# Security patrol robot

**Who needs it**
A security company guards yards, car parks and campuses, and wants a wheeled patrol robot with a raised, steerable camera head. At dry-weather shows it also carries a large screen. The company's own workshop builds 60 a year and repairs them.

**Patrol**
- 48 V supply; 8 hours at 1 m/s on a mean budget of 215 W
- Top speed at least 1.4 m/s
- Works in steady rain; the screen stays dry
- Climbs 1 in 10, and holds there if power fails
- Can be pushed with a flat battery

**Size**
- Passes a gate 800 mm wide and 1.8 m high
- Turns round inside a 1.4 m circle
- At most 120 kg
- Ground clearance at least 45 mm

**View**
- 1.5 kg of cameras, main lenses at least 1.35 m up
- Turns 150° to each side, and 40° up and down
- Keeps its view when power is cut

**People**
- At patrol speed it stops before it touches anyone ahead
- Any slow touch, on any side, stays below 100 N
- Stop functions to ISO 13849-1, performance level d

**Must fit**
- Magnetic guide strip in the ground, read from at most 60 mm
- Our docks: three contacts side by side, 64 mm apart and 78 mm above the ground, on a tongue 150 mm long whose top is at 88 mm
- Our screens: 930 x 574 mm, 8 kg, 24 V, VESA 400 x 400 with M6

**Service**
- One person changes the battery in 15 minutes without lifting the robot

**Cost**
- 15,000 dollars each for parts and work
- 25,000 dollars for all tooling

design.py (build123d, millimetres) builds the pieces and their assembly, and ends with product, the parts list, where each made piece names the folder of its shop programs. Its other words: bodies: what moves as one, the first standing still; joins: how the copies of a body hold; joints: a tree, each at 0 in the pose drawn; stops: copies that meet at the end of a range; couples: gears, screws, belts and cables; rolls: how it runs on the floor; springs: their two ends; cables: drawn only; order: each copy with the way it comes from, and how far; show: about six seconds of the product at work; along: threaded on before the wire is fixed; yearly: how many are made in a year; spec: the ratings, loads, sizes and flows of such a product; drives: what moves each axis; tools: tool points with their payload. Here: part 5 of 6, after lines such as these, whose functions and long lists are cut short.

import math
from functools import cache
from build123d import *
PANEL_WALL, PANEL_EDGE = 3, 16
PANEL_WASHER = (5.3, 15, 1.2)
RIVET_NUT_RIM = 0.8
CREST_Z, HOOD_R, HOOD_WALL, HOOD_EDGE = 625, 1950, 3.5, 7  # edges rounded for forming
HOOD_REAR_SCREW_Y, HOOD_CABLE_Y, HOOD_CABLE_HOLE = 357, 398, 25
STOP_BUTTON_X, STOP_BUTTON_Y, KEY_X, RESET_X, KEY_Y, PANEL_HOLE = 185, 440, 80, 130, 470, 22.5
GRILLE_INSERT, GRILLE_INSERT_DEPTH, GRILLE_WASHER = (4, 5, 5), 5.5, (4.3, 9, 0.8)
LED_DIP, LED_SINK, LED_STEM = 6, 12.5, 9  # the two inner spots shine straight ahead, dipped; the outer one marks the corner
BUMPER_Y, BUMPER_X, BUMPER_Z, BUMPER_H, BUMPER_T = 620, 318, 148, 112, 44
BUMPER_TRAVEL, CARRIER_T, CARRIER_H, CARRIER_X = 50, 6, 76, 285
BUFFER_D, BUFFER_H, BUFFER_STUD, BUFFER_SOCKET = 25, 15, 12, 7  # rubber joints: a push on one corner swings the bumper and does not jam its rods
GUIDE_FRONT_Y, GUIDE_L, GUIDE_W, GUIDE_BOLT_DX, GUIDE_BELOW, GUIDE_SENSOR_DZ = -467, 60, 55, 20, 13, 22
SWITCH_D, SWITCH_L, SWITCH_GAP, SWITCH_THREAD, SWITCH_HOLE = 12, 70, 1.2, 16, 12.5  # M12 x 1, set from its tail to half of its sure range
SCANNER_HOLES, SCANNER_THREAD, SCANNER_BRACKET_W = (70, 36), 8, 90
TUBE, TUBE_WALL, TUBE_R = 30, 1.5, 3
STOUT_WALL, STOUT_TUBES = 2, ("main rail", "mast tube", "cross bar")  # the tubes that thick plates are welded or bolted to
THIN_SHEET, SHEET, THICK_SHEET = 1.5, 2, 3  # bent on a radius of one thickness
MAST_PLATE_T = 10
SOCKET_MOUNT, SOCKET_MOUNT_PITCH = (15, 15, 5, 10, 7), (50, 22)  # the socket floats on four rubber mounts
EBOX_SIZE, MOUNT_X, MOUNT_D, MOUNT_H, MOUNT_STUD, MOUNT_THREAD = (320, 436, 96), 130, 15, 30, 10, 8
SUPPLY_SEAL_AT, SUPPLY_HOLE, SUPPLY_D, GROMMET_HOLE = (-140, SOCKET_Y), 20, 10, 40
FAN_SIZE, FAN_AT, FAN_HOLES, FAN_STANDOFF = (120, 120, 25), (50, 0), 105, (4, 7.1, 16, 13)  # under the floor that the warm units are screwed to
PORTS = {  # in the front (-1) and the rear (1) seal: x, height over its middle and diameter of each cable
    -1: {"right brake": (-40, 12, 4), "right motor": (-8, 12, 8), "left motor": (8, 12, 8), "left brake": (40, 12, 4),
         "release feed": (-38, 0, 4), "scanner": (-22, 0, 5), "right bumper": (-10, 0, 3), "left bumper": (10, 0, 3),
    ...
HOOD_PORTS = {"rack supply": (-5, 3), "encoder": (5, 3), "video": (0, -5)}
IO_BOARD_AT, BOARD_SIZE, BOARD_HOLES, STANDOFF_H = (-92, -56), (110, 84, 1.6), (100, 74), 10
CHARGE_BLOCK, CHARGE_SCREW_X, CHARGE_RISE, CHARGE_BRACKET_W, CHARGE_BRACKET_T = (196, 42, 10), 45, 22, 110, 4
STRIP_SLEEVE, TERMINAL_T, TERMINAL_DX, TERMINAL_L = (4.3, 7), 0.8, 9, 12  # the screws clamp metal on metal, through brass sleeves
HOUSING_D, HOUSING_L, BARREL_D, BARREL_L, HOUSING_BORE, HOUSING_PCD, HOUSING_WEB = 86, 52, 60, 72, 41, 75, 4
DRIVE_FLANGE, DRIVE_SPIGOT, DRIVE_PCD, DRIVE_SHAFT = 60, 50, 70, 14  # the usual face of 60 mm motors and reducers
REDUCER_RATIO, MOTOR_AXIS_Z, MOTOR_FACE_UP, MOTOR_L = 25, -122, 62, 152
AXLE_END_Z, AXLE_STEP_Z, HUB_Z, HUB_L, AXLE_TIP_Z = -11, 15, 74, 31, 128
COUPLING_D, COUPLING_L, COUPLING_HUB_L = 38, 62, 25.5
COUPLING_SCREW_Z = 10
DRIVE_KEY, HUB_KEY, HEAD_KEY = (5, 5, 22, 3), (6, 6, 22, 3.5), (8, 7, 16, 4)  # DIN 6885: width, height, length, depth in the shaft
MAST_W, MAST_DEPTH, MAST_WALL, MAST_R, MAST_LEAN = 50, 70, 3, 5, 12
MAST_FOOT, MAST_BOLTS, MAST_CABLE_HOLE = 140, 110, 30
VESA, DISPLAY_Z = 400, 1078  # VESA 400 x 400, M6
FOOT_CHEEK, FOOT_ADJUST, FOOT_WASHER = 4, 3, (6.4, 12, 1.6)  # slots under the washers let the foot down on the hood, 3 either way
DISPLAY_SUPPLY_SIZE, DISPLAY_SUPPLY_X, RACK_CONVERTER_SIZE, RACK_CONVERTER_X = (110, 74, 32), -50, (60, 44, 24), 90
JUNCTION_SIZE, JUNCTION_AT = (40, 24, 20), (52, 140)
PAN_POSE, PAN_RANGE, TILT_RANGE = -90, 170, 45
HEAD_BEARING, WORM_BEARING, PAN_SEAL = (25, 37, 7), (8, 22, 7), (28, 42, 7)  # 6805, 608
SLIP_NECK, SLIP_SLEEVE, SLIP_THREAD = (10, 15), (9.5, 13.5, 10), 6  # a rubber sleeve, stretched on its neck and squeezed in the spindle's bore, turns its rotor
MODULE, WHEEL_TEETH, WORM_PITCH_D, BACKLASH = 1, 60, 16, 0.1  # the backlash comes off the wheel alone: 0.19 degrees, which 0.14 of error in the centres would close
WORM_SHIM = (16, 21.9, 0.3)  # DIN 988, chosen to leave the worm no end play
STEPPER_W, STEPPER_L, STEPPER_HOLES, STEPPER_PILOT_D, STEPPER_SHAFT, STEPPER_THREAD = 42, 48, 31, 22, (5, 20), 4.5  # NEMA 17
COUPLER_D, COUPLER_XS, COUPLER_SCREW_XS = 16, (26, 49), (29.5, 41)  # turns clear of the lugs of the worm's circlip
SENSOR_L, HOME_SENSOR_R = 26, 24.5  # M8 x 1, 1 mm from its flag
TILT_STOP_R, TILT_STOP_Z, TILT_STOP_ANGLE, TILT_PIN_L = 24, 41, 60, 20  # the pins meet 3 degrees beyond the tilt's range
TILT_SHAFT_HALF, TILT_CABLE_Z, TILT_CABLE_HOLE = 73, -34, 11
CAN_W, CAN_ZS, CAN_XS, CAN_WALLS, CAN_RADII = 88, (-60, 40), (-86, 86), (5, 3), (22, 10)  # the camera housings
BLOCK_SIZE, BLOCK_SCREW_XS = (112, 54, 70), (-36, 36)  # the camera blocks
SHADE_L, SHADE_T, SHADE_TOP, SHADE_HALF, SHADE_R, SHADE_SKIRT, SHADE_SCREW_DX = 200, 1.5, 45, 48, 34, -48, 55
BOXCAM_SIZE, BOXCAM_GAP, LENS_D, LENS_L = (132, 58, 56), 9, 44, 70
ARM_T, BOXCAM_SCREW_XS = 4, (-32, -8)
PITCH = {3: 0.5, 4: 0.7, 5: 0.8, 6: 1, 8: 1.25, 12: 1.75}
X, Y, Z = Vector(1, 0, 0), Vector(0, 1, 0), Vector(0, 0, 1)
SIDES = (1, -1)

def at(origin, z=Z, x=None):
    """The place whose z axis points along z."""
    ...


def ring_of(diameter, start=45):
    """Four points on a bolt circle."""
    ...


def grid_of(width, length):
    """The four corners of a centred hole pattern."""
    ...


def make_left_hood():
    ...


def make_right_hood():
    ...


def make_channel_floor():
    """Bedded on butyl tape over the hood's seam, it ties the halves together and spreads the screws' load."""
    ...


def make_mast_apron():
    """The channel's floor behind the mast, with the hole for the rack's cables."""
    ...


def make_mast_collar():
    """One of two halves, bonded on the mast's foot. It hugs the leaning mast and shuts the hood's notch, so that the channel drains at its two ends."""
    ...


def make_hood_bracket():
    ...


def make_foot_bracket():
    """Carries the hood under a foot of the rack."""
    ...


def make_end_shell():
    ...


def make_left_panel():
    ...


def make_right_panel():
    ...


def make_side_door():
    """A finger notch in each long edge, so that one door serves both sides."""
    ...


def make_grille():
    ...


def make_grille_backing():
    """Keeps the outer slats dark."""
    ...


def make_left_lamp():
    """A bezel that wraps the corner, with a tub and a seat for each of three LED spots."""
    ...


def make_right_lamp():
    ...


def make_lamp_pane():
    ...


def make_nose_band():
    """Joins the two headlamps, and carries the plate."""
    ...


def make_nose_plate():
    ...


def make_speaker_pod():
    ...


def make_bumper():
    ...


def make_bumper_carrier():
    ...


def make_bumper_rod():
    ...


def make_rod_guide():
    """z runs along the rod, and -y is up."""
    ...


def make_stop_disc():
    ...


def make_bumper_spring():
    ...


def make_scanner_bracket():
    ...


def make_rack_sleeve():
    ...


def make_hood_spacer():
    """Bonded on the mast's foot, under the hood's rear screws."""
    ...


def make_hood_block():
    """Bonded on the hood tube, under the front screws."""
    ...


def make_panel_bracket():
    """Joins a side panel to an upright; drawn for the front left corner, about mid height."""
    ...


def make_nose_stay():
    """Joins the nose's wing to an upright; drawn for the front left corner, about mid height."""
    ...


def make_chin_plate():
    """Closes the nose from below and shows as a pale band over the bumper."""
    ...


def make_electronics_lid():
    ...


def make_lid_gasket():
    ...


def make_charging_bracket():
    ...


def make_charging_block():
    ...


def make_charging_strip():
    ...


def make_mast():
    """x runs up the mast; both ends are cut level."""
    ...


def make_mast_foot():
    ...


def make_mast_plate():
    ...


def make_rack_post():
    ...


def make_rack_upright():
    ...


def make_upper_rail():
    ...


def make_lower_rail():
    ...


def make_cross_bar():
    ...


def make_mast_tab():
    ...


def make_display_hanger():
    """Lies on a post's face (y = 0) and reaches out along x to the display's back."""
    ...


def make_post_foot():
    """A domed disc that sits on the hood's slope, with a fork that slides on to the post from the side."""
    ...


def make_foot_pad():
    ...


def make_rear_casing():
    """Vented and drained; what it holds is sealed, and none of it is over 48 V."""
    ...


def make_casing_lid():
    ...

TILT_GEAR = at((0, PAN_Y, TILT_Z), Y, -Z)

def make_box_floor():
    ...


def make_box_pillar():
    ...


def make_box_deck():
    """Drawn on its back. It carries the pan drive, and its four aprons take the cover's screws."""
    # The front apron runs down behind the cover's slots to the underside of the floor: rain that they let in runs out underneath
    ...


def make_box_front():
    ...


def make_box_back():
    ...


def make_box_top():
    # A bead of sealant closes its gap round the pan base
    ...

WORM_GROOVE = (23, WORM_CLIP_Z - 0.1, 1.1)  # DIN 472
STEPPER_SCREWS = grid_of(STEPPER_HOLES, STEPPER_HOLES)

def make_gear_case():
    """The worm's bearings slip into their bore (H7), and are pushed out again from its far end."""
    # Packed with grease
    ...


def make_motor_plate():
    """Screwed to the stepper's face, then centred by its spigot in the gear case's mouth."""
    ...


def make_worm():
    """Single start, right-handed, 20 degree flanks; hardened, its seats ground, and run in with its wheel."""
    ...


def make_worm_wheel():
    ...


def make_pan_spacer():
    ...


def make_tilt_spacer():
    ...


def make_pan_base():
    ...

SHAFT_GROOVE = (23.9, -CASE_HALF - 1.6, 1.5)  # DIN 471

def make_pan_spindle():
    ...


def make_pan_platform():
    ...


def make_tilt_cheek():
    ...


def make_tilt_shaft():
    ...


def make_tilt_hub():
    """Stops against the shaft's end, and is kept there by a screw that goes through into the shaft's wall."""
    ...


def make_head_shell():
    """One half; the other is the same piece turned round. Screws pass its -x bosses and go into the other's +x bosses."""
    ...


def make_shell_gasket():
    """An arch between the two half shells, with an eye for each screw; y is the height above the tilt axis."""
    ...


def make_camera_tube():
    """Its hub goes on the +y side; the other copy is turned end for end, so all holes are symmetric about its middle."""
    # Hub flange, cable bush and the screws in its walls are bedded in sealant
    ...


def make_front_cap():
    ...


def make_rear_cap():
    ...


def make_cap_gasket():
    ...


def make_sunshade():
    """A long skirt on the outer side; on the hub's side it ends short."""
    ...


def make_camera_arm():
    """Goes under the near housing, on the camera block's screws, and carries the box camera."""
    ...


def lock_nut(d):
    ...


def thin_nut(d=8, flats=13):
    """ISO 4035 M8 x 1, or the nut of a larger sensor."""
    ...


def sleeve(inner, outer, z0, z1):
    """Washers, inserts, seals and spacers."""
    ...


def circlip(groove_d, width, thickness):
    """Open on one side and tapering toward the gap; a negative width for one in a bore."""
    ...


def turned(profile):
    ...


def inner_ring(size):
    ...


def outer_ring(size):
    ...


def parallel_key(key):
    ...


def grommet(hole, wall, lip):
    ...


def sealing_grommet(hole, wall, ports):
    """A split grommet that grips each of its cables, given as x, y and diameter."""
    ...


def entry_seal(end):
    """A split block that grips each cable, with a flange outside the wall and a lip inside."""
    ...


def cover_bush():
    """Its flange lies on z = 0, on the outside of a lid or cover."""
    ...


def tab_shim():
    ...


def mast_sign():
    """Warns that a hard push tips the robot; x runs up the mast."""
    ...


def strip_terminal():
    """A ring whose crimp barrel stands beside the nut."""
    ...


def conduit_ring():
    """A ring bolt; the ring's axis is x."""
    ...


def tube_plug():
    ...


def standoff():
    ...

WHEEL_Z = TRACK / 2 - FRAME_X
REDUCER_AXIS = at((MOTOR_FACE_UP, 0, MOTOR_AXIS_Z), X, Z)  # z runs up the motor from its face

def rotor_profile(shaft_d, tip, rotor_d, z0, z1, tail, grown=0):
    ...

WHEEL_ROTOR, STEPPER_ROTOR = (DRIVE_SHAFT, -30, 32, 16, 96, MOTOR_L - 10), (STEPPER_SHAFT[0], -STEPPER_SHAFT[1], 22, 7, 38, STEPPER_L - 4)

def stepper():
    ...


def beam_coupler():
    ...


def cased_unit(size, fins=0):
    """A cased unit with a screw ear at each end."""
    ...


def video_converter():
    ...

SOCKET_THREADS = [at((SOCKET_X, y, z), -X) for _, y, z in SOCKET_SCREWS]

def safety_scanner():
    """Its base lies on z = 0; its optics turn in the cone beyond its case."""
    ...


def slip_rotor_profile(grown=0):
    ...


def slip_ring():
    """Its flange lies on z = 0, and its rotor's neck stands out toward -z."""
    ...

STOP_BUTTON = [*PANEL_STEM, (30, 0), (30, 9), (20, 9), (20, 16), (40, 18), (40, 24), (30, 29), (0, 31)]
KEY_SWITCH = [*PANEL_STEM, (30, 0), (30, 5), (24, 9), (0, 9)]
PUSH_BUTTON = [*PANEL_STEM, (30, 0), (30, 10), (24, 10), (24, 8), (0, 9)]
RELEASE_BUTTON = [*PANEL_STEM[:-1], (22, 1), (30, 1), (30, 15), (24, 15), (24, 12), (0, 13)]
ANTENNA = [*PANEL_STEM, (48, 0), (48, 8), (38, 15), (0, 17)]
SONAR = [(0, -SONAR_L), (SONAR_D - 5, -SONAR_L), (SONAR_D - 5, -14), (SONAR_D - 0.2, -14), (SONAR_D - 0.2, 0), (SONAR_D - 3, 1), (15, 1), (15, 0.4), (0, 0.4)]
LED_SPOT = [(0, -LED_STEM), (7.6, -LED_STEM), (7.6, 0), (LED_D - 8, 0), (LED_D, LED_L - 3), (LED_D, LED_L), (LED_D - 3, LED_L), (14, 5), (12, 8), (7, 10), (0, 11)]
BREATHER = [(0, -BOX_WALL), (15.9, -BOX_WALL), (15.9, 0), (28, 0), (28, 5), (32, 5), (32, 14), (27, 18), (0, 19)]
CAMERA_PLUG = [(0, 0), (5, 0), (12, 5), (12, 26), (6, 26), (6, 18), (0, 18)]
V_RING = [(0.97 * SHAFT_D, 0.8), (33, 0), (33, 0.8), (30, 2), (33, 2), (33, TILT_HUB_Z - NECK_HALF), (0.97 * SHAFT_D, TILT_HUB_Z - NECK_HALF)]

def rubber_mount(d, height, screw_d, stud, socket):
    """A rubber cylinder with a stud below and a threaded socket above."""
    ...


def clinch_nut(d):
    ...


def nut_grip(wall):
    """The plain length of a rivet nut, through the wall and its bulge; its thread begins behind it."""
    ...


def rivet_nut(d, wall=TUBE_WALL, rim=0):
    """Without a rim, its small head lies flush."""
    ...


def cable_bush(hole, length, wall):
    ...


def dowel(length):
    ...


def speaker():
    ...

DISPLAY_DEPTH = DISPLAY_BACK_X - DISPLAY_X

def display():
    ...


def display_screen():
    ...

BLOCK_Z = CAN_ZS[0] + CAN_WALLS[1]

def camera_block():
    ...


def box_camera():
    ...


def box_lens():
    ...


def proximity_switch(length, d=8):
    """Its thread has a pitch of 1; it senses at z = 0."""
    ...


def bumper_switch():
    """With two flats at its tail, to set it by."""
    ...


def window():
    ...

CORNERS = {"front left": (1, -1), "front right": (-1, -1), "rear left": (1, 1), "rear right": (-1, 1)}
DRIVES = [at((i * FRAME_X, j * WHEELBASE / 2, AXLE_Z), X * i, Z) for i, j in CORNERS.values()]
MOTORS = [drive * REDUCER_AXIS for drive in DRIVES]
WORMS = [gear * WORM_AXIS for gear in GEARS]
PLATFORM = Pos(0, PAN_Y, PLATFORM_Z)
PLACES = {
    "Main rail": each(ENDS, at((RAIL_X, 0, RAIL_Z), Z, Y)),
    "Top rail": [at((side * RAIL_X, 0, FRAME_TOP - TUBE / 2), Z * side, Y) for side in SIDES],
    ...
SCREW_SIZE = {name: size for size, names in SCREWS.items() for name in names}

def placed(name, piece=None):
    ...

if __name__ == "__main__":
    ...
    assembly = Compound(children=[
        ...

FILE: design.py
        *placed("Supply seal", sealing_grommet(SUPPLY_HOLE, SHEET, [(0, 0, SUPPLY_D)])),  # Supply seal
        *placed("Front cable seal", entry_seal(-1)),  # Front cable seal
        *placed("Rear cable seal", entry_seal(1)),  # Rear cable seal
        *placed("Grommet", grommet(GROMMET_HOLE, SHEET, 2)),  # Grommet
        *placed("Electronics lid", make_electronics_lid()),  # Electronics lid
        *placed("Lid gasket", make_lid_gasket()),  # Lid gasket
        *placed("Lid bush", cover_bush()),  # Lid bush
        *placed("Lid screw"),  # Lid screw
        *placed("Charging bracket", make_charging_bracket()),  # Charging bracket
        *placed("Charging nut", clinch_nut(5)),  # Charging nut
        *placed("Charging block", make_charging_block()),  # Charging block
        *placed("Charging block screw"),  # Charging block screw
        *placed("Charging strip", make_charging_strip()),  # Charging strip
        *placed("Strip screw"),  # Strip screw
        *placed("Strip sleeve", sleeve(*STRIP_SLEEVE, 0, CHARGE_BLOCK[2])),  # Strip sleeve
        *placed("Strip washer", sleeve(*GRILLE_WASHER[:2], 0, GRILLE_WASHER[2])),  # Strip washer
        *placed("Strip terminal", strip_terminal()),  # Strip terminal
        *placed("Strip nut", lock_nut(4)),  # Strip nut
        *placed("Scanner bracket", make_scanner_bracket()),  # Scanner bracket
        *placed("Safety scanner", safety_scanner()),  # Safety scanner
        *placed("Scanner screw"),  # Scanner screw
        *placed("End screw"),  # End screw
        *placed("Chin plate", make_chin_plate()),  # Chin plate
        *placed("Rod guide", make_rod_guide()),  # Rod guide
        *placed("Guide bolt"),  # Guide bolt
        *placed("Lock nut", lock_nut(6)),  # Lock nut
        *placed("Bumper switch", bumper_switch()),  # Bumper switch
        *placed("Switch nut", thin_nut(SWITCH_D, 17)),  # Switch nut
        *placed("Bumper", make_bumper()),  # Bumper
        *placed("Bumper carrier", make_bumper_carrier()),  # Bumper carrier
        *placed("Bumper rod", make_bumper_rod()),  # Bumper rod
        *placed("Bumper buffer", rubber_mount(BUFFER_D, BUFFER_H, 6, BUFFER_STUD, BUFFER_SOCKET)),  # Bumper buffer
        *placed("Bumper spring", make_bumper_spring()),  # Bumper spring
        *placed("Stop disc", make_stop_disc()),  # Stop disc
        *placed("Rod screw, thread lock"),  # Rod screw, thread lock
        *placed("End shell", make_end_shell()),  # End shell
        *placed("Grille", make_grille()),  # Grille
        *placed("Grille backing", make_grille_backing()),  # Grille backing
        *placed("Grille insert", sleeve(*GRILLE_INSERT[:2], -GRILLE_INSERT[2], 0)),  # Grille insert
        *placed("Grille washer", sleeve(*GRILLE_WASHER[:2], 0, GRILLE_WASHER[2])),  # Grille washer
        *placed("Grille screw"),  # Grille screw
        *placed("Ultrasonic sensor", turned(SONAR)),  # Ultrasonic sensor
        *placed("Left lamp housing", make_left_lamp()),  # Left lamp housing
        *placed("Right lamp housing", make_right_lamp()),  # Right lamp housing
        *placed("LED spot", turned(LED_SPOT)),  # LED spot
        *placed("Headlamp pane", make_lamp_pane()),  # Headlamp pane
        *placed("Tail lamp pane", make_lamp_pane()),  # Tail lamp pane
        *placed("Lamp screw"),  # Lamp screw
        *placed("Nose band", make_nose_band()),  # Nose band
        *placed("Nose plate", make_nose_plate()),  # Nose plate
        *placed("Nose stay", make_nose_stay()),  # Nose stay
        *placed("Stay screw"),  # Stay screw
        *placed("Panel bracket", make_panel_bracket()),  # Panel bracket
        *placed("Bracket nut", clinch_nut(5)),  # Bracket nut
        *placed("Bracket screw"),  # Bracket screw
        *placed("Left side panel", make_left_panel()),  # Left side panel
        *placed("Right side panel", make_right_panel()),  # Right side panel
        *placed("Panel washer", sleeve(*PANEL_WASHER[:2], 0, PANEL_WASHER[2])),  # Panel washer
        *placed("Panel screw"),  # Panel screw
        *placed("Brake release button", turned(RELEASE_BUTTON)),  # Brake release button
        *placed("Button collar", sleeve(PANEL_HOLE, 48, 0, 1)),  # Button collar
        *placed("Rivet nut", rivet_nut(5, PANEL_WALL, RIVET_NUT_RIM)),  # Rivet nut
        *placed("Side door", make_side_door()),  # Side door
        *placed("Door screw"),  # Door screw
        *placed("Left hood", make_left_hood()),  # Left hood
        *placed("Right hood", make_right_hood()),  # Right hood
        *placed("Hood bracket", make_hood_bracket()),  # Hood bracket
        *placed("Foot bracket", make_foot_bracket()),  # Foot bracket
        *placed("Hood side screw"),  # Hood side screw
        *placed("Hood block", make_hood_block()),  # Hood block
        *placed("Hood spacer", make_hood_spacer()),  # Hood spacer
        *placed("Mast collar", make_mast_collar()),  # Mast collar
        *placed("Channel floor", make_channel_floor()),  # Channel floor
        *placed("Hood front screw"),  # Hood front screw
        *placed("Hood rear screw"),  # Hood rear screw
        *placed("Hood grommet", sealing_grommet(HOOD_CABLE_HOLE, SHEET, [(*port, PORTS[1][name][2]) for name, port in HOOD_PORTS.items()])),  # Hood grommet
        *placed("Speaker pod", make_speaker_pod()),  # Speaker pod
        *placed("Speaker", speaker()),  # Speaker
        *placed("Pod insert", sleeve(4, 5, -8, 0)),  # Pod insert
        *placed("Pod screw"),  # Pod screw

        *placed("Stop button", turned(STOP_BUTTON)),  # Stop button
        *placed("Key switch", turned(KEY_SWITCH)),  # Key switch
        *placed("Reset button", turned(PUSH_BUTTON)),  # Reset button
        *placed("Antenna", turned(ANTENNA)),  # Antenna
        *placed("Panel nut", sleeve(22, 30, 0, 6)),  # Panel nut
        *placed("Mast", make_mast()),  # Mast
        *placed("Mast foot", make_mast_foot()),  # Mast foot
        *placed("Mast top plate", make_mast_plate()),  # Mast top plate
        *placed("Mast rivet nut", rivet_nut(6, MAST_WALL)),  # Mast rivet nut
        *placed("Mast bush", cable_bush(MAST_CABLE_HOLE, MAST_PLATE_T, 3)),  # Mast bush
        *placed("Mast sign", mast_sign()),  # Mast sign
        *placed("Mast bolt"),  # Mast bolt
        *placed("Mast nut", lock_nut(8)),  # Mast nut
        *placed("Mast apron", make_mast_apron()),  # Mast apron
        *placed("Apron rivet nut", rivet_nut(4, HOOD_WALL)),  # Apron rivet nut
        *placed("Apron screw"),  # Apron screw
        *placed("Cross bar", make_cross_bar()),  # Cross bar
        *placed("Mast tab", make_mast_tab()),  # Mast tab
        *placed("Tab shim", tab_shim()),  # Tab shim
        *placed("Tab screw"),  # Tab screw
        *placed("Rack post", make_rack_post()),  # Rack post
        *placed("Rack upright", make_rack_upright()),  # Rack upright
        *placed("Upper rail", make_upper_rail()),  # Upper rail
        *placed("Lower rail", make_lower_rail()),  # Lower rail
        *placed("Rack sleeve", make_rack_sleeve()),  # Rack sleeve
        *placed("Post rivet nut", rivet_nut(4)),  # Post rivet nut
        *placed("Conduit ring", conduit_ring()),  # Conduit ring
        *placed("Display hanger", make_display_hanger()),  # Display hanger
        *placed("Tube plug", tube_plug()),  # Tube plug
        *placed("Post foot", make_post_foot()),  # Post foot
        *placed("Foot pad", make_foot_pad()),  # Foot pad
        *placed("Foot washer", sleeve(*FOOT_WASHER[:2], 0, FOOT_WASHER[2])),  # Foot washer
        *placed("Foot bolt"),  # Foot bolt
        *placed("Bar bolt"),  # Bar bolt
        *placed("Rear casing", make_rear_casing()),  # Rear casing
        *placed("Casing lid", make_casing_lid()),  # Casing lid
        *placed("Rack converter 24 V", cased_unit(DISPLAY_SUPPLY_SIZE, 4)),  # Rack converter 24 V
        *placed("Rack converter", cased_unit(RACK_CONVERTER_SIZE, 2)),  # Rack converter
        *placed("Video converter", video_converter()),  # Video converter
        *placed("Converter screw"),  # Converter screw
        *placed("Display", display()),  # Display
        *placed("Display screen", display_screen()),  # Display screen
        *placed("Display screw"),  # Display screw
        *placed("Box floor", make_box_floor()),  # Box floor
        *placed("Box floor screw"),  # Box floor screw
        *placed("Camera junction", cased_unit(JUNCTION_SIZE)),  # Camera junction
        *placed("Junction screw"),  # Junction screw
        *placed("Box pillar", make_box_pillar()),  # Box pillar
        *placed("Pillar screw"),  # Pillar screw
        *placed("Box deck", make_box_deck()),  # Box deck
        *placed("Box front", make_box_front()),  # Box front
        *placed("Box back", make_box_back()),  # Box back
        *placed("Box top", make_box_top()),  # Box top
        *placed("Cover nut", clinch_nut(4)),  # Cover nut
        *placed("Cover bush", cover_bush()),  # Cover bush
        *placed("Cover screw"),  # Cover screw
        *placed("Breather plug", turned(BREATHER)),  # Breather plug
        *placed("Gear case", make_gear_case()),  # Gear case
        *placed("Worm", make_worm()),  # Worm
        *placed("Worm bearing inner ring", inner_ring(WORM_BEARING)),  # Worm bearing inner ring
        *placed("Worm bearing outer ring", outer_ring(WORM_BEARING)),  # Worm bearing outer ring
        *placed("Worm shim", sleeve(*WORM_SHIM[:2], 0, WORM_SHIM[2])),  # Worm shim
        *placed("Worm circlip", circlip(WORM_GROOVE[0], -2.5, 1)),  # Worm circlip
        *placed("Beam coupler", beam_coupler()),  # Beam coupler
        *placed("Coupler set screw"),  # Coupler set screw
        *placed("Stepper motor", stepper()),  # Stepper motor
        *placed("Stepper rotor", turned(rotor_profile(*STEPPER_ROTOR))),  # Stepper rotor
        *placed("Motor plate", make_motor_plate()),  # Motor plate
        *placed("Stepper screw"),  # Stepper screw
        *placed("Motor plate screw"),  # Motor plate screw
        *placed("Worm wheel", make_worm_wheel()),  # Worm wheel
        *placed("Worm wheel set screw"),  # Worm wheel set screw
        *placed("Home flag"),  # Home flag
        *placed("Pan spacer", make_pan_spacer()),  # Pan spacer
        *placed("Tilt spacer", make_tilt_spacer()),  # Tilt spacer
        *placed("Home sensor", proximity_switch(SENSOR_L)),  # Home sensor
        *placed("Sensor nut", thin_nut()),  # Sensor nut
        *placed("Gear case screw"),  # Gear case screw
        *placed("Head key", parallel_key(HEAD_KEY)),  # Head key
        *placed("Head bearing inner ring", inner_ring(HEAD_BEARING)),  # Head bearing inner ring
        *placed("Head bearing outer ring", outer_ring(HEAD_BEARING)),  # Head bearing outer ring
        *placed("Shaft circlip", circlip(SHAFT_GROOVE[0], 2.6, 1.2)),  # Shaft circlip
        *placed("Pan base", make_pan_base()),  # Pan base
        *placed("Pan seal", sleeve(*PAN_SEAL[:2], 0, PAN_SEAL[2])),  # Pan seal
        *placed("Pan spindle", make_pan_spindle()),  # Pan spindle
        *placed("Slip ring standoff", standoff()),  # Slip ring standoff
        *placed("Slip ring", slip_ring()),  # Slip ring
        *placed("Slip ring rotor", turned(slip_rotor_profile())),  # Slip ring rotor
        *placed("Slip ring sleeve", sleeve(*SLIP_SLEEVE[:2], 0, SLIP_SLEEVE[2])),  # Slip ring sleeve
        *placed("Slip ring screw"),  # Slip ring screw
        *placed("Pan platform", make_pan_platform()),  # Pan platform
        *placed("Stop pin", dowel(12)),  # Stop pin
        *placed("Platform screw"),  # Platform screw
        *placed("Cheek screw"),  # Cheek screw
        *placed("Tilt cheek", make_tilt_cheek()),  # Tilt cheek
        *placed("Head shell", make_head_shell()),  # Head shell
        *placed("Shell gasket", make_shell_gasket()),  # Shell gasket
        *placed("Shell insert", sleeve(3, 4, -6, 0)),  # Shell insert
        *placed("Shell screw"),  # Shell screw
        *placed("Tilt shaft", make_tilt_shaft()),  # Tilt shaft
        *placed("Tilt stop pin", dowel(TILT_PIN_L)),  # Tilt stop pin
        *placed("Cable bush", cable_bush(TILT_CABLE_HOLE, CAN_WALLS[0], 1.25)),  # Cable bush
        *placed("V-ring", turned(V_RING)),  # V-ring
        *placed("Tilt hub", make_tilt_hub()),  # Tilt hub
        *placed("Hub cross screw"),  # Hub cross screw
        *placed("Hub screw"),  # Hub screw
        *placed("Camera tube", make_camera_tube()),  # Camera tube
        *placed("Cap gasket", make_cap_gasket()),  # Cap gasket
        *placed("Front cap", make_front_cap()),  # Front cap
        *placed("Rear cap", make_rear_cap()),  # Rear cap
        *placed("Cap screw"),  # Cap screw
        *placed("Camera window", window()),  # Camera window
        *placed("Thermal window", window()),  # Thermal window
        *placed("Zoom camera", camera_block()),  # Zoom camera
        *placed("Thermal camera", camera_block()),  # Thermal camera
        *placed("Camera screw"),  # Camera screw
        *placed("Shade spacer", sleeve(4.3, 9, 0, SHADE_TOP - CAN_ZS[1])),  # Shade spacer
        *placed("Sunshade", make_sunshade()),  # Sunshade
        *placed("Shade screw"),  # Shade screw
        *placed("Camera arm", make_camera_arm()),  # Camera arm
        *placed("Box camera", box_camera()),  # Box camera
        *placed("Box camera lens", box_lens()),  # Box camera lens
        *placed("Box camera screw"),  # Box camera screw
        *placed("Camera plug", turned(CAMERA_PLUG)),  # Camera plug
    ])


# ---------------------------------------------------------------- the product: pieces
STEEL, ALU, SHEET_ALU, SHAFT_STEEL = "mild steel S235", "aluminium 6061-T6", "aluminium 5052-H32", "steel C45"
BODY_WHITE, RACK_WHITE, HEAD_GREY, BLACK, FRAME_BLACK = "#ecebe4 paint", "#e0e2e4 paint", "#d6d6cc paint", "#161616 plastic", "#2a2a2c paint"
MADE = {  # material and finish: pieces
    (STEEL, FRAME_BLACK): ["Main rail", "Top rail", "End tube", "Middle tube", "Hood tube", "Mast tube", "Upright", "Drive plate", "Frame sleeve"],
    (SHAFT_STEEL, "zinc steel"): ["Axle", "Inner spacer"],
    ("aluminium 7075-T6", "aluminium"): ["Wheel hub"],
    (SHAFT_STEEL, "steel"): ["Worm"],
    ("stainless steel 304", "stainless steel"): ["Bumper rod", "Stop disc", "Bumper spring", "Pan spindle", "Tilt shaft"],
    ("phosphor bronze", "bronze"): ["Worm wheel"],
    ("copper", "nickel"): ["Charging strip"],
    (ALU, "aluminium"): ["Bearing housing", "Outer spacer", "Box pillar", "Gear case", "Motor plate", "Pan spacer", "Tilt spacer", "Pan platform", "Tilt cheek", "Tilt hub", "Hood block"],
    (SHEET_ALU, "aluminium"): ["Belly pan", "Scanner bracket", "Charging bracket", "Bumper carrier", "Nose stay", "Panel bracket", "Hood bracket", "Foot bracket", "Hood spacer", "Chin plate", "Box floor", "Box deck"],
    (SHEET_ALU, FRAME_BLACK): ["Electronics box", "Electronics lid"],
    (ALU, HEAD_GREY): ["Mast", "Mast foot", "Mast top plate", "Pan base", "Front cap", "Rear cap"],
    ("aluminium 6063-T6", HEAD_GREY): ["Camera tube"],
    (SHEET_ALU, HEAD_GREY): ["Box front", "Box back", "Box top", "Sunshade", "Camera arm"],
    (ALU, RACK_WHITE): ["Cross bar", "Rack post", "Rack upright", "Upper rail", "Lower rail", "Rack sleeve"],
    (SHEET_ALU, RACK_WHITE): ["Mast tab", "Display hanger", "Rear casing", "Casing lid"],
    (SHEET_ALU, BODY_WHITE): ["Channel floor", "Mast apron"],
    ("ABS", BODY_WHITE): ["Left hood", "Right hood", "End shell", "Left side panel", "Right side panel", "Side door"],
    ("ABS", "#151515 plastic"): ["Grille", "Grille backing"],
    ("PA12", "#c9ccd0 paint"): ["Left lamp housing", "Right lamp housing", "Nose band"],
    ("PA12", BODY_WHITE): ["Speaker pod"],
    ("PA12", "#dcd7b4 paint"): ["Post foot"],
    ("PA12", HEAD_GREY): ["Head shell"],
    ("acrylic", "clear"): ["Headlamp pane"],
    ("acrylic", "#b3201c plastic"): ["Tail lamp pane"],
    ("acrylic", "#f4f4ee plastic"): ["Nose plate"],
    ("acetal (POM)", BLACK): ["Rod guide", "Charging block"],
    ("foam", "#141414 rubber"): ["Bumper"],
    ("rubber EPDM", "black rubber"): ["Foot pad", "Cap gasket", "Shell gasket"],
    ("foam", "black rubber"): ["Lid gasket", "Mast collar"],
    ("FR4", "green plastic"): ["IO board", "Head board"],
}
SHARED_FOLDERS = {"Headlamp pane": "lamp_pane", "Tail lamp pane": "lamp_pane"}
STANDARD = {
    **SCREW_SIZE,
    **{f"{kind} bearing {part} ring": f"BEARING {number}" for kind, number in (("Wheel", 6204), ("Worm", 608), ("Head", 6805)) for part in ("inner", "outer")},
    **{f"{use} nut": f"CLINCH M{d}" for d, uses in ((3, ["Standoff"]), (4, ["Unit", "Lid", "Cover"]), (5, ["Charging", "Bracket"])) for use in uses},
    "Hub nut": "ISO7040 M12", "Lock nut": "ISO7040 M6", "Mast nut": "ISO7040 M8", "Sensor nut": "ISO4035 M8x1", "Grille washer": "ISO7089 M4",
    "Stud nut": "ISO10511 M4", "Strip nut": "ISO10511 M4", "Strip washer": "ISO7089 M4", "Foot washer": "ISO7089 M6",
    "Sensor stud": "STUD M4x12",
    "Grille insert": "INSERT M4x5", "Pod insert": "INSERT M4x8", "Shell insert": "INSERT M3x6", "Stop pin": "ISO2338 5x12",
}


def xyz(vector):
    return [round(v, 4) for v in Vector(vector)]


def thread(d, place, length, male=False, pitch=None):
    """A thread that runs from a place along its -z."""
    return {"male": male, "d": d, "pitch": pitch or PITCH[d], "from": xyz(place.position), "to": xyz((place * Pos(0, 0, -length)).position)}


def bought(name, finish, grams=None, material=None, threads=None, **more):
    words = {"bought": name, "finish": finish, "grams": grams, "material": material, "threads": threads, **more}
    return {key: value for key, value in words.items() if value}


def nut_thread(d, wall):
    return [thread(d, Pos(0, 0, -nut_grip(wall)), d + 2)]


def clip(name):
    return bought(name, "blackened steel", material="spring steel", flexible=True)


def rubber(name, material="rubber NBR"):
    return bought(name, "black rubber", material=material)


REDUCER = f"right-angle planetary reducer, 60 flange, {REDUCER_RATIO}:1, 45 N m"
WHEEL_MOTOR = "sealed brushless servo motor IP65, 48 V 400 W 3000 rpm 1.27 N m, 1024-line encoder, brake 24 V 1.3 N m"
SLIP_UNIT = "capsule slip ring 32 x 44, 18 ways of 2 A, with two 100 Mbit Ethernet channels"
STEPPER = "stepper motor NEMA 17, 48 long, 0.59 N m, 1.2 A, 4 ohm"
WHEEL, DISPLAY = "wheel with air tyre 250 x 80", "40 inch LCD display 24 V 60 W, VESA 400"  # display and box camera are fitted for shows and dry weather
PANEL_THREAD, SENSOR_THREAD = [thread(22, Pos(), 14, True, 1)], [thread(8, Pos(0, 0, SENSOR_L), SENSOR_L, True, 1)]
BLOCK_THREADS = [thread(4, at((x, 0, BLOCK_Z), -Z), 11) for x in BLOCK_SCREW_XS]
BOUGHT = {
    "Hub washer": bought("clamping washer DIN 6340 13 x 35 x 5", "zinc steel", material=SHAFT_STEEL),
    **{f"{use} rivet nut": bought(f"rivet nut M{d} with flush head, for a wall of {wall:g}", "zinc steel", material=STEEL, threads=nut_thread(d, wall))
       for use, d, wall in (*[(use, 5, TUBE_WALL) for use in ("Top rail", "Cross tube", "End tube", "Upright")], ("Rail", 5, STOUT_WALL), ("Mast", 6, MAST_WALL), ("Post", 4, TUBE_WALL), ("Apron", 4, HOOD_WALL))},
    "Panel washer": bought("large washer ISO 7093 M5", "stainless steel", material="stainless steel 304"),
    "Tab shim": bought("slotted shim 22 x 22, 0.5 to 1.5 thick", "stainless steel", material="stainless steel 304"),
    "Worm shim": bought("shim ring DIN 988 16 x 22, 0.2 to 0.4 thick", "steel", material="spring steel"),
    "Tilt stop pin": bought("hardened dowel pin ISO 8734 5 x 20", "steel", material="bearing steel 100Cr6"),
    "Strip sleeve": bought("brass spacer 4.3 x 7 x 10", "brass", material="brass C360"),
    **{f"{use} bush": bought("flanged spacer bush 4.3 x 6 x 3, its flange faced with rubber", "stainless steel", material="stainless steel 304") for use in ("Lid", "Cover")},
    "Strip terminal": bought("ring terminal M4 for 4 mm2, angled", "nickel", material="copper"),
    "Conduit ring": bought("ring bolt M4 with a 20 eye", "stainless steel", material="stainless steel 304", threads=[thread(4, Pos(), 10, True)]),
    "Cable bush": rubber("cable bush for an 11 hole", "rubber EPDM"),
    "Mast bush": rubber("cable bush for a 30 hole", "rubber EPDM"),
    "Axle circlip": clip("circlip DIN 471 20 x 1.2"),
    "Housing circlip": clip("circlip DIN 472 47 x 1.75"),
    "Worm circlip": clip("circlip DIN 472 22 x 1"),
    "Shaft circlip": clip("circlip DIN 471 25 x 1.2"),
    "Axle seal": rubber("radial lip seal 26 x 47 x 7"),
    "Pan seal": rubber("radial lip seal 28 x 42 x 7"),
    "V-ring": rubber("V-ring seal 25"),
    "Grommet": rubber("cable grommet for a 40 hole", "rubber EPDM"),
    "Belly grommet": rubber("cable grommet for a 25 hole", "rubber EPDM"),
    "Hood grommet": rubber("split sealing grommet for a 25 hole, three cables", "rubber EPDM"),
    "Supply seal": rubber("sealing grommet for a 20 hole and a 10 cable", "rubber EPDM"),
    **{f"{name} cable seal": rubber(f"split cable entry seal for a 96 x 40 opening, {len(PORTS[end])} cables", "rubber EPDM") for name, end in (("Front", -1), ("Rear", 1))},
    **{name: bought(f"parallel key DIN 6885 A {w} x {h} x {l}", "steel", material=SHAFT_STEEL) for name, (w, h, l, _) in (("Coupling key", DRIVE_KEY), ("Hub key", HUB_KEY), ("Head key", HEAD_KEY))},
    "Reducer case": bought(REDUCER, "aluminium", 1400, threads=[thread(5, frame * Pos(x, y), 11) for frame in (Pos(0, 0, -HOUSING_L), REDUCER_AXIS) for x, y in ring_of(DRIVE_PCD)]),
    "Reducer output": bought(REDUCER, "steel", 330),
    "Reducer input": bought(REDUCER, "steel", 150),
    "Drive coupling": bought("Oldham coupling 38 x 62, keyed bores 14, 50 N m", "blackened steel", 380, threads=[thread(5, at((0, COUPLING_D / 2, COUPLING_SCREW_Z), Y), (COUPLING_D - DRIVE_SHAFT) / 2)]),
    "Wheel motor": bought(WHEEL_MOTOR, "black paint", 1450),
    "Wheel motor rotor": bought(WHEEL_MOTOR, "steel", 500),
    "Wheel rim": bought(WHEEL, "aluminium", 500, ALU),
    "Tyre": bought(WHEEL, "black rubber", 1000, "rubber NR"),
    "Battery": bought("lithium battery pack 48 V 40 Ah in a sealed steel drawer case, with runners, guide pins, protection board, thermistor and fuse 60 A", "#2b3a55 paint", 13600),
    "Battery socket": bought("sealed blind-mate battery socket 60 V 75 A, with charge and pilot contacts", BLACK, 150, threads=[thread(5, place, 12) for place in SOCKET_THREADS]),
    "Socket mount": bought("rubber mount 15 x 15, M5 stud and socket", "black rubber", 9, threads=[thread(5, Pos(), SOCKET_MOUNT[3], True), thread(5, Pos(0, 0, SOCKET_MOUNT[1]), SOCKET_MOUNT[4])]),
    "Battery isolator": bought("sealed battery isolator 60 V 100 A, 22 mm neck, lockable", "red plastic", 130, threads=[thread(22, Pos(0, 0, 12), 12 + SHEET, True, 1)]),
    "Track sensor": bought("sealed magnetic track sensor 12 V 0.5 W, RS-485", BLACK, 170),
    "Rubber mount": bought("rubber mount 15 x 30, M5 stud and socket", "black rubber", 14, threads=[thread(5, Pos(), MOUNT_STUD, True), thread(5, Pos(0, 0, MOUNT_H), MOUNT_THREAD)]),
    "Bumper buffer": bought("rubber mount 25 x 15, M6 stud and socket", "black rubber", 25, threads=[thread(6, Pos(), BUFFER_STUD, True), thread(6, Pos(0, 0, BUFFER_H), BUFFER_SOCKET)]),
    "Motor driver": bought("dual servo driver 48 V 2 x 20 A, RS-485, with 24 V logic supply, two-channel safe torque off, braking chopper and encoder outputs", "black paint", 450),
    "Computer": bought("fanless computer 12 V 25 W with inertial unit, GNSS, radio and audio amplifier", "dark grey paint", 1000),
    "Converter 24 V": bought("DC-DC converter 48 V to 24 V 5 A", "aluminium", 180),
    "Converter 12 V": bought("DC-DC converter 48 V to 12 V 10 A", "aluminium", 180),
    "Contactor": bought("DC contactor 48 V 80 A, coil 24 V with economiser 1.7 W, with mirror contact", BLACK, 200),
    "Fuse holder": bought("fuse holder with fuse 58 V 50 A", BLACK, 50),
    "Branch fuse": bought("sealed panel fuse holder 22 mm with fuse 58 V 7.5 A", BLACK, 40, threads=PANEL_THREAD),
    "Safety controller": bought("two-channel safety controller 24 V 3 W, with speed and direction monitor and relay outputs 6 A", "#e0b400 plastic", 250),
    "Precharge resistor": bought("wirewound resistor 47 ohm 50 W in an aluminium case", "aluminium", 35),
    "Release battery": bought("high-temperature NiMH pack 24 V 0.8 Ah, with fuse and a charger that rests above 55 C", BLACK, 290),
    "Brake relay": bought("changeover relay module 24 V 3 A for four brakes, with half voltage to hold and freewheel diodes", BLACK, 60),
    "Fan": bought("sealed fan IP68 120 x 25, 12 V 2 W", BLACK, 170),
    "Fan standoff": bought("tapped weld stud M4, 7.1 x 16", "aluminium", material=SHEET_ALU, threads=[thread(4, Pos(0, 0, FAN_STANDOFF[2]), FAN_STANDOFF[3])]),
    "Safety scanner": bought("safety laser scanner 24 V 4 W, IP65, protective field 3 m, 70 ms, two safety outputs", BLACK, 670, threads=[thread(5, at((x, y, 0), -Z), SCANNER_THREAD) for x, y in grid_of(*SCANNER_HOLES)]),
    "Slip ring": bought(SLIP_UNIT, BLACK, 55),
    "Slip ring rotor": bought(SLIP_UNIT, BLACK, 25),
    "Slip ring sleeve": rubber("rubber hose 9.5 x 2, 10 long", "rubber EPDM"),
    "Ethernet switch": bought("PoE Ethernet switch 5 ports, 12 V 3 W", "dark grey paint", 100),
    **{name: bought("hexagon standoff M3 x 10, male and female", "brass", material="brass C360", threads=[thread(3, Pos(), 5, True), thread(3, Pos(0, 0, STANDOFF_H), 6)]) for name in ("Standoff", "Slip ring standoff")},
    "Bumper switch": bought("sealed safety-rated inductive sensor M12 x 1, performance level d, 70 long, 24 V, range 4 mm, off within 20 ms, closed while the stop disc is near", "stainless steel", 40, threads=[thread(SWITCH_D, Pos(0, 0, SWITCH_L - 5), SWITCH_L - 5, True, 1)]),
    "Switch nut": bought("thin sensor nut M12 x 1, 17 across flats, with a nylon patch in its thread", "stainless steel", material="stainless steel 304", threads=[thread(SWITCH_D, Pos(0, 0, 4), 4, pitch=1)]),
    "Home sensor": bought("inductive home switch M8 x 1, 24 V, range 2 mm, NPN open collector, normally open", "stainless steel", 15, threads=SENSOR_THREAD),  # only pulls the head board's 5 V input to ground
    "Ultrasonic sensor": bought("ultrasonic range sensor 12 V 0.2 W, RS-485", "#242424 plastic", 12),
    "LED spot": bought("LED spot 12 V 1.5 W with reflector and lens", "chrome", 14),
    "Rivet nut": bought("rivet nut M5", "zinc steel", material=STEEL, threads=nut_thread(5, PANEL_WALL)),
    "Speaker": bought("weatherproof loudspeaker 8 ohm 10 W", BLACK, 110),
    "Stop button": bought("emergency stop button 22 mm, 2 NC, sealed front and back IP67", "red plastic", 55, threads=PANEL_THREAD),
    "Key switch": bought("key switch 22 mm, 60 V 10 A, sealed front and back IP67", "stainless steel", 60, threads=PANEL_THREAD),
    "Reset button": bought("push button 22 mm, 1 NO, sealed front and back IP67", "blue plastic", 35, threads=PANEL_THREAD),
    "Brake release button": bought("push button 22 mm with a guard, 1 NO and 1 NC, 24 V 3 A, sealed front and back IP67", BLACK, 45, threads=PANEL_THREAD),
    "Button collar": bought("legend ring 48 for a 22 mm button", "#d9a521 plastic", material="ABS"),
    "Mast sign": bought("warning sign 110 x 50 x 1: do not push, may tip over", "#e0b400 plastic", material="ABS"),
    "Antenna": bought("puck antenna for GNSS and radio, 22 mm stud", BLACK, 70, threads=PANEL_THREAD),
    "Panel nut": bought("panel nut M22 x 1", BLACK, 4, threads=[thread(22, Pos(0, 0, 6), 6, pitch=1)]),
    "Tube plug": bought("tube plug 30 x 30", "#d9d9cf plastic", material="LDPE"),
    "Rack converter 24 V": bought("sealed DC-DC converter 48 V to 24 V 4 A", "aluminium", 300),
    "Rack converter": bought("sealed DC-DC converter 48 V to 12 V 2 A", "aluminium", 90),
    "Video converter": bought("video encoder 12 V 2 W, with loop-through supply for its camera", "#c8ccd0 paint", 120),
    "Camera junction": bought("junction for two PoE cameras, RJ45 sockets to 4-way sockets of 1.25 pitch", BLACK, 25),
    "Display": bought(DISPLAY, "#121214 plastic", 6200, threads=[thread(6, Pos(x, y, DISPLAY_DEPTH), 12) for x, y in grid_of(VESA, VESA)]),
    "Display screen": bought(DISPLAY, "#08080c plastic", 1800),
    "Breather plug": bought("breather plug for a 16 hole, to bond in", "stainless steel", 30),
    "Beam coupler": bought("beam coupling 5 to 8", "aluminium", material=ALU, threads=[thread(4, at((-COUPLER_D / 2, 0, z), -X), 4) for z in COUPLER_SCREW_XS]),
    "Stepper motor": bought(STEPPER, "black paint", 300, threads=[thread(3, at((x, y, 0), -Z), STEPPER_THREAD) for x, y in STEPPER_SCREWS]),
    "Stepper rotor": bought(STEPPER, "steel", 90),
    "Camera window": bought("glass window 58 x 3", "clear", material="glass"),
    "Thermal window": bought("germanium window 58 x 3, coated for 8 to 14 um", "clear", 42),  # clear only to its camera; the eye sees a dark mirror
    "Zoom camera": bought("30x zoom network camera block 6 W, PoE", BLACK, 380, threads=BLOCK_THREADS),
    "Thermal camera": bought("thermal network camera block 3 W, PoE", BLACK, 350, threads=BLOCK_THREADS),
    "Shade spacer": bought("spacer 4.3 x 9 x 5", "aluminium", material=ALU),
    "Box camera": bought("box camera 12 V 4 W, CS mount", "#dcdcd4 paint", 420, threads=[*[thread(6.35, at((x, 0, -BOXCAM_SIZE[2] / 2), -Z), 10, pitch=1.27) for x in BOXCAM_SCREW_XS], thread(25.4, at((-BOXCAM_SIZE[0] / 2, 0, 0), -X), 5, pitch=0.794)]),
    "Box camera screw": bought("button head screw 1/4-20 x 1/2", "stainless steel", material="stainless steel 304", threads=[thread(6.35, Pos(), 12.7, True, 1.27)]),
    "Camera plug": bought("spare in-line socket on the box camera's tail", BLACK, 6),
    "Box camera lens": bought("varifocal auto-iris lens, CS mount", BLACK, 130, threads=[thread(25.4, Pos(), 4, True, 0.794)]),
}
PIECES = {
    **{name: {"folder": SHARED_FOLDERS.get(name, name.lower().replace(" ", "_")), "material": material, "finish": finish} for (material, finish), names in MADE.items() for name in names},
    **{name: {"bought": size} for name, size in STANDARD.items()},
    **BOUGHT,
}


# ---------------------------------------------------------------- the product: bodies and joins
def every(*names):
    return [f"{name}-{n + 1}" for name in names for n in range(len(PLACES[name]))]


def some(name, *numbers):
    return [f"{name}-{n}" for n in numbers]


def share(k, sets, *names):
    """The copies that belong to the k-th of so many equal sets, counted from 0."""
    return [copy for name in names for count in [len(PLACES[name]) // sets] for copy in every(name)[k * count : (k + 1) * count]]


def place_of(copy):
    name, number = copy.rsplit("-", 1)
    return PLACES[name][int(number) - 1]


def joined(how, copies, hosts):
    """Joins the copies, in their order, to the hosts: equally many to each."""
    return [[copy, hosts[n * len(hosts) // len(copies)], how] for n, copy in enumerate(copies)]


def all_joined(how, copies, hosts):
    return [[copy, host, how] for copy in copies for host in hosts]


WHEELS = [f"{corner} wheel" for corner in CORNERS]
ROTORS = [f"{corner} rotor" for corner in CORNERS]
HEAD_AXES = ("pan", "tilt")
BUMPERS = ("bumper", "rear bumper")
BODIES = {
    "chassis": ["Main rail-1"],
    **{wheel: share(k, 4, "Axle", "Wheel bearing inner ring", "Inner spacer", "Axle circlip", "Coupling key", "Hub key", "Reducer output", "Drive coupling", "Coupling set screw",
                    "Wheel hub", "Hub washer", "Hub nut", "Wheel rim", "Tyre", "Wheel bolt") for k, wheel in enumerate(WHEELS)},
    **{rotor: share(k, 4, "Reducer input", "Wheel motor rotor") for k, rotor in enumerate(ROTORS)},
    # On its rubber joints a bumper also swings a little about z
    **{bumper: share(k, 2, "Bumper", "Bumper carrier", "Bumper buffer", "Bumper rod", "Stop disc", "Rod screw, thread lock", "Bumper spring") for k, bumper in enumerate(BUMPERS)},
    **{f"{axis} worm": share(k, 2, "Worm", "Worm bearing inner ring", "Beam coupler", "Coupler set screw", "Stepper rotor") for k, axis in enumerate(HEAD_AXES)},
    "head": every("Pan spindle", "Slip ring rotor", "Slip ring sleeve", "Pan spacer", "Pan platform", "Platform screw", "Cheek screw", "Tilt cheek", "Head shell", "Shell gasket", "Shell insert", "Shell screw")
    + share(0, 2, "Worm wheel", "Worm wheel set screw", "Home flag", "Head bearing inner ring") + ["Head key-1", "Shaft circlip-1"] + some("Tilt stop pin", 1, 2)
    + share(1, 2, "Stop pin", "Gear case", "Worm bearing outer ring", "Worm shim", "Worm circlip", "Stepper motor", "Motor plate", "Stepper screw", "Motor plate screw", "Home sensor", "Sensor nut",
            "Gear case screw", "Head bearing outer ring"),
    # The camera plug dangles on its lead
    "cameras": every("Tilt shaft", "Tilt spacer", "Cable bush", "V-ring", "Tilt hub", "Hub cross screw", "Hub screw", "Camera tube", "Cap gasket", "Front cap", "Rear cap", "Cap screw", "Camera window",
                     "Thermal window", "Zoom camera", "Thermal camera", "Camera screw", "Shade spacer", "Sunshade", "Shade screw", "Camera arm", "Box camera", "Box camera lens", "Box camera screw", "Camera plug")
    + share(1, 2, "Worm wheel", "Worm wheel set screw", "Home flag", "Head bearing inner ring") + some("Head key", 2, 3, 4) + some("Shaft circlip", 2, 3) + ["Tilt stop pin-3"],
}
LAMP_HOUSINGS = [f"{hand} lamp housing-{end}" for end in (1, 2) for hand in ("Left", "Right")]
HOODS = every("Left hood", "Right hood")
RACK_TUBES = [f"Rack {kind}-{side}" for kind in ("post", "upright") for side in (1, 2)]
JOINS = [
    # MIG welds of the steel frame, TIG welds of mast, rack and head box; those of the sleeves are dressed flush, and no bead is drawn
    *all_joined("weld", every("End tube", "Middle tube"), every("Main rail")),
    *all_joined("weld", every("Hood tube", "Mast tube"), every("Top rail")),
    *[join for side in (1, 2) for join in all_joined("weld", some("Upright", side, side + 2), [f"Main rail-{side}", f"Top rail-{side}"])],
    *joined("weld", some("Drive plate", 1, 3, 2, 4), every("Main rail")),
    *joined("weld", every("Frame sleeve"), some("End tube", 1, 1, 2, 2) + every("Mast tube")),
    *joined("weld", every("Rack sleeve"), some("Cross bar", 1, 1, 2, 2) + every("Upper rail", "Lower rail", "Rack post")),
    *joined("weld", every("Mast foot", "Mast top plate"), every("Mast")),
    *joined("weld", every("Box back", "Box top"), every("Box front")), ["Box top-1", "Box back-1", "weld"],
    *joined("weld", every("Mast tab"), every("Cross bar")),
    *[join for side in (0, 1) for join in all_joined("weld", share(side, 2, "Upper rail", "Lower rail"), share(side, 2, "Rack post", "Rack upright"))],
    *joined("weld", every("Display hanger"), RACK_TUBES),
    # stud welds, which leave the box's floor without holes for the fan
    *joined("weld", every("Fan standoff"), every("Electronics box")),
    # Bearing rings, seals and dowels are pressed in; the V-rings and the slip ring's sleeve are stretched on
    *joined("press", every("Wheel bearing inner ring"), every("Axle")),
    *joined("press", every("Wheel bearing outer ring"), every("Bearing housing")),
    *joined("press", every("Axle seal"), every("Bearing housing")),
    *joined("press", every("Worm bearing inner ring"), every("Worm")),
    *joined("press", every("Head bearing outer ring"), ["Gear case-1", "Pan base-1", "Gear case-2", "Tilt cheek-1"]),
    *joined("press", every("Pan seal"), every("Pan base")),
    *joined("press", every("V-ring"), every("Tilt shaft")),
    *all_joined("press", every("Slip ring sleeve"), every("Pan spindle", "Slip ring rotor")),
    *joined("press", every("Stop pin"), every("Pan base", "Pan platform")),
    *joined("press", every("Tilt stop pin"), ["Tilt cheek-1", "Tilt cheek-1", "Tilt shaft-1"]),
    # Clinch nuts and studs cut into their sheet, and bushes and plugs have ribs; all are drawn smooth
    *joined("press", every("Sensor stud"), every("Belly pan")),
    *joined("press", every("Unit nut")[:-4] + every("Standoff nut"), every("Electronics box")),
    *joined("press", every("Unit nut")[-4:], every("Rear casing")),
    *joined("press", every("Lid nut"), every("Electronics box", "Rear casing")),
    *joined("press", every("Charging nut"), every("Charging bracket")),
    *joined("press", every("Bracket nut"), every("Panel bracket")),
    *joined("press", every("Cover nut"), every("Box deck")),
    *joined("press", every("Cable bush"), every("Tilt shaft", "Camera tube")),
    *joined("press", every("Mast bush"), every("Mast foot", "Box floor")),
    *joined("press", every("Tube plug"), ["Rack post-1", "Rack upright-1", "Rack post-2", "Rack upright-2"]),
    # The brass inserts are knurled and melted in with a hot tip
    *joined("press", every("Grille insert"), every("Grille")),
    *joined("press", every("Pod insert"), every("Speaker pod")),
    *joined("press", every("Shell insert"), every("Head shell")),
    # The thread in each acetal guide is cut tight and grips its switch, which still turns with a spanner; a nylon patch grips the nut
    *joined("press", every("Bumper switch"), every("Rod guide")),
    *joined("press", every("Switch nut"), every("Bumper switch")),
    # Rivet nuts are drawn as they come, without the bulge that holds them
    *joined("crimp", every("Rivet nut"), every("Left side panel", "Right side panel")),
    *joined("crimp", every("Rail rivet nut"), every("Main rail")),
    *joined("crimp", every("Top rail rivet nut"), every("Top rail")),
    *joined("crimp", every("Cross tube rivet nut"), ["Middle tube-2", "Middle tube-1", "Hood tube-1"]),
    *joined("crimp", every("End tube rivet nut"), every("End tube")),
    *joined("crimp", every("Upright rivet nut"), every("Upright")),
    *joined("crimp", every("Mast rivet nut"), every("Mast")),
    *joined("crimp", every("Post rivet nut"), ["Rack post-1", "Rack post-1", "Upper rail-1"]),
    *joined("crimp", every("Apron rivet nut"), HOODS),
    # polyurethane adhesive
    *joined("glue", every("Ultrasonic sensor"), every("Grille")),
    *joined("glue", every("LED spot"), LAMP_HOUSINGS),
    *joined("glue", every("Headlamp pane", "Tail lamp pane"), LAMP_HOUSINGS),
    *joined("glue", every("Speaker"), every("Speaker pod")),
    *joined("glue", every("Camera window", "Thermal window"), every("Front cap")),
    *joined("glue", every("Foot pad"), every("Post foot")),
    *joined("glue", every("Mast sign"), every("Mast")),
    *joined("glue", every("Hood bracket"), HOODS), *joined("glue", every("Foot bracket"), HOODS),
    *joined("glue", every("Nose band", "Nose plate", "Lid gasket", "Breather plug"), ["End shell-1", "Nose band-1", "Electronics lid-1", "Box front-1", "Electronics box-1"]),
    *joined("glue", every("Bumper"), every("Bumper carrier")),
    *joined("glue", every("Hood block"), every("Hood tube")), *joined("glue", every("Hood spacer", "Mast collar"), every("Mast foot")),
    # retaining compound in slip fits
    *joined("glue", every("Head bearing inner ring"), every("Pan spindle", "Tilt shaft")),
]


# ---------------------------------------------------------------- the product: motion
def hinge(name, on, moves, place, axis=None, **more):
    return {"name": name, "type": "hinge", "on": on, "moves": moves, "at": xyz(place.position), "axis": xyz(axis or place.z_axis.direction), **more}


# 5 degrees short of the stop pins
PAN_LIMITS = [-PAN_RANGE - PAN_POSE, PAN_RANGE - PAN_POSE]

JOINTS = [
    *[hinge(wheel, "chassis", wheel, drive * Pos(0, 0, WHEEL_Z), X) for wheel, drive in zip(WHEELS, DRIVES)],
    *[hinge(rotor, "chassis", rotor, motor) for rotor, motor in zip(ROTORS, MOTORS)],
    *[{"name": bumper, "type": "slide", "on": "chassis", "moves": bumper, "at": [0, way * GUIDE_FRONT_Y, BUMPER_Z], "axis": [0, way, 0], "range": [0, BUMPER_TRAVEL]} for bumper, way in zip(BUMPERS, SIDES)],
    hinge("pan", "chassis", "head", PLATFORM, range=PAN_LIMITS),
    hinge("tilt", "head", "cameras", TILT_GEAR, range=[-TILT_RANGE, TILT_RANGE]),
    hinge("pan worm", "chassis", "pan worm", WORMS[0]),
    hinge("tilt worm", "head", "tilt worm", WORMS[1]),
]
COUPLES = [
    *[{"follows": rotor, "drive": wheel, "ratio": side * REDUCER_RATIO, "between": share(k, 4, "Reducer input", "Reducer output"), "unit": True} for k, (wheel, rotor, (side, _)) in enumerate(zip(WHEELS, ROTORS, CORNERS.values()))],
    *[{"follows": f"{axis} worm", "drive": axis, "ratio": WHEEL_TEETH, "between": share(k, 2, "Worm", "Worm wheel")} for k, axis in enumerate(HEAD_AXES)],
]
AXIS_DRIVES = [
    *[{"joint": wheel, "by": share(k, 4, "Wheel motor", "Wheel motor rotor"), "rated": 28, "peak": 45, "speed": 720, "brake": True} for k, wheel in enumerate(WHEELS)],
    # The worms lock themselves. Each view is come to from the same side, and the seals' friction keeps the head there within its backlash.
    {"joint": "pan", "by": share(0, 2, "Stepper motor", "Stepper rotor"), "rated": 5, "peak": 8, "speed": 40},
    {"joint": "tilt", "by": share(1, 2, "Stepper motor", "Stepper rotor"), "rated": 6, "peak": 9, "speed": 20},
]


# ---------------------------------------------------------------- the product: order of assembly
def first(*copies):
    return [{"put": list(copies)}]


def put(copies, way, travel):
    return [{"put": copies, "from": xyz(way), "travel": travel}]


def fit(copies, travel, way=Z):
    """Brings each copy in from a direction of its own; those that come the same way share a step."""
    ways = {}
    for copy in copies:
        place = place_of(copy)
        ways.setdefault(tuple(xyz((place * Pos(way)).position - place.position)), []).append(copy)
    return [step for direction, same in ways.items() for step in put(same, direction, travel)]


def group(name, *steps):
    return [{"group": name, "steps": [step for some_steps in steps for step in some_steps]}]


def bearing(kind, number):
    return [f"{kind} bearing {part} ring-{number}" for part in ("inner", "outer")]


def wheel_drive_steps(k):
    own, out = lambda *names: share(k, 4, *names), DRIVES[k].z_axis.direction
    return [
        *group(f"axle {k + 1}", first(*own("Axle")), fit(bearing("Wheel", 2 * k + 2), 78, -Z), fit(own("Inner spacer"), 68, -Z), fit(own("Outer spacer"), 68, -Z), fit(bearing("Wheel", 2 * k + 1), 52, -Z),
               fit(own("Axle circlip"), 38, -Z), fit(own("Coupling key", "Hub key"), 10), fit(own("Bearing housing"), 88, -Z), fit(own("Housing circlip"), 70), fit(own("Axle seal"), 65)),
        {"put": [f"@axle {k + 1}"], "path": [xyz(out * -(AXLE_TIP_Z + 2)), xyz(Z * -150)]},
        *fit(own("Housing screw"), 65),
        *group(f"geared motor {k + 1}", first(*own("Reducer case", "Reducer output", "Reducer input")), fit(own("Drive coupling"), 30), fit(own("Coupling set screw"), 12),
               fit(own("Wheel motor", "Wheel motor rotor"), 35), fit(own("Motor screw"), 20)),
        {"put": [f"@geared motor {k + 1}"], "path": [xyz(out * -(HOUSING_L + AXLE_STEP_Z)), xyz((Y * (1 if k > 1 else -1) - Z) * 45), xyz(Z * -260)]},  # between the housing screws' heads
        *fit(own("Reducer screw"), 65),
    ]


def end_steps(k):
    own, out = lambda *names: share(k, 2, *names), Y * (2 * k - 1)
    steps = group(f"grille {k + 1}", first(*own("Grille")), fit(own("Grille insert"), 10), put(own("Grille backing"), -out, 100))
    shell = [first(*own("End shell")), put([f"@grille {k + 1}"], out, 100), fit(own("Ultrasonic sensor"), 30)]
    for n in (2 * k, 2 * k + 1):
        spots = share(n, 4, "LED spot")
        normal = place_of(spots[-1]).z_axis.direction
        seated = [{"put": [spot], "path": [xyz(place_of(spot).z_axis.direction * (LED_STEM + 0.2)), xyz(normal * 40)]} for spot in spots]
        steps += group(f"lamp {n + 1}", first(LAMP_HOUSINGS[n]), seated, put([every("Headlamp pane", "Tail lamp pane")[n]], normal, 10))
        shell.append(put([f"@lamp {n + 1}"], normal, 60))
    shell += [fit(own("Lamp screw"), 12), put(own("Nose stay"), -out, 100), fit(own("Grille washer"), 5), fit(own("Grille screw"), 18), put(every("Nose band"), -Y, 30) * (k == 0), fit(every("Nose plate")[k:], 10)]
    return [*steps, *group(f"end {k + 1}", *shell), *put([f"@end {k + 1}"], out, 260)]
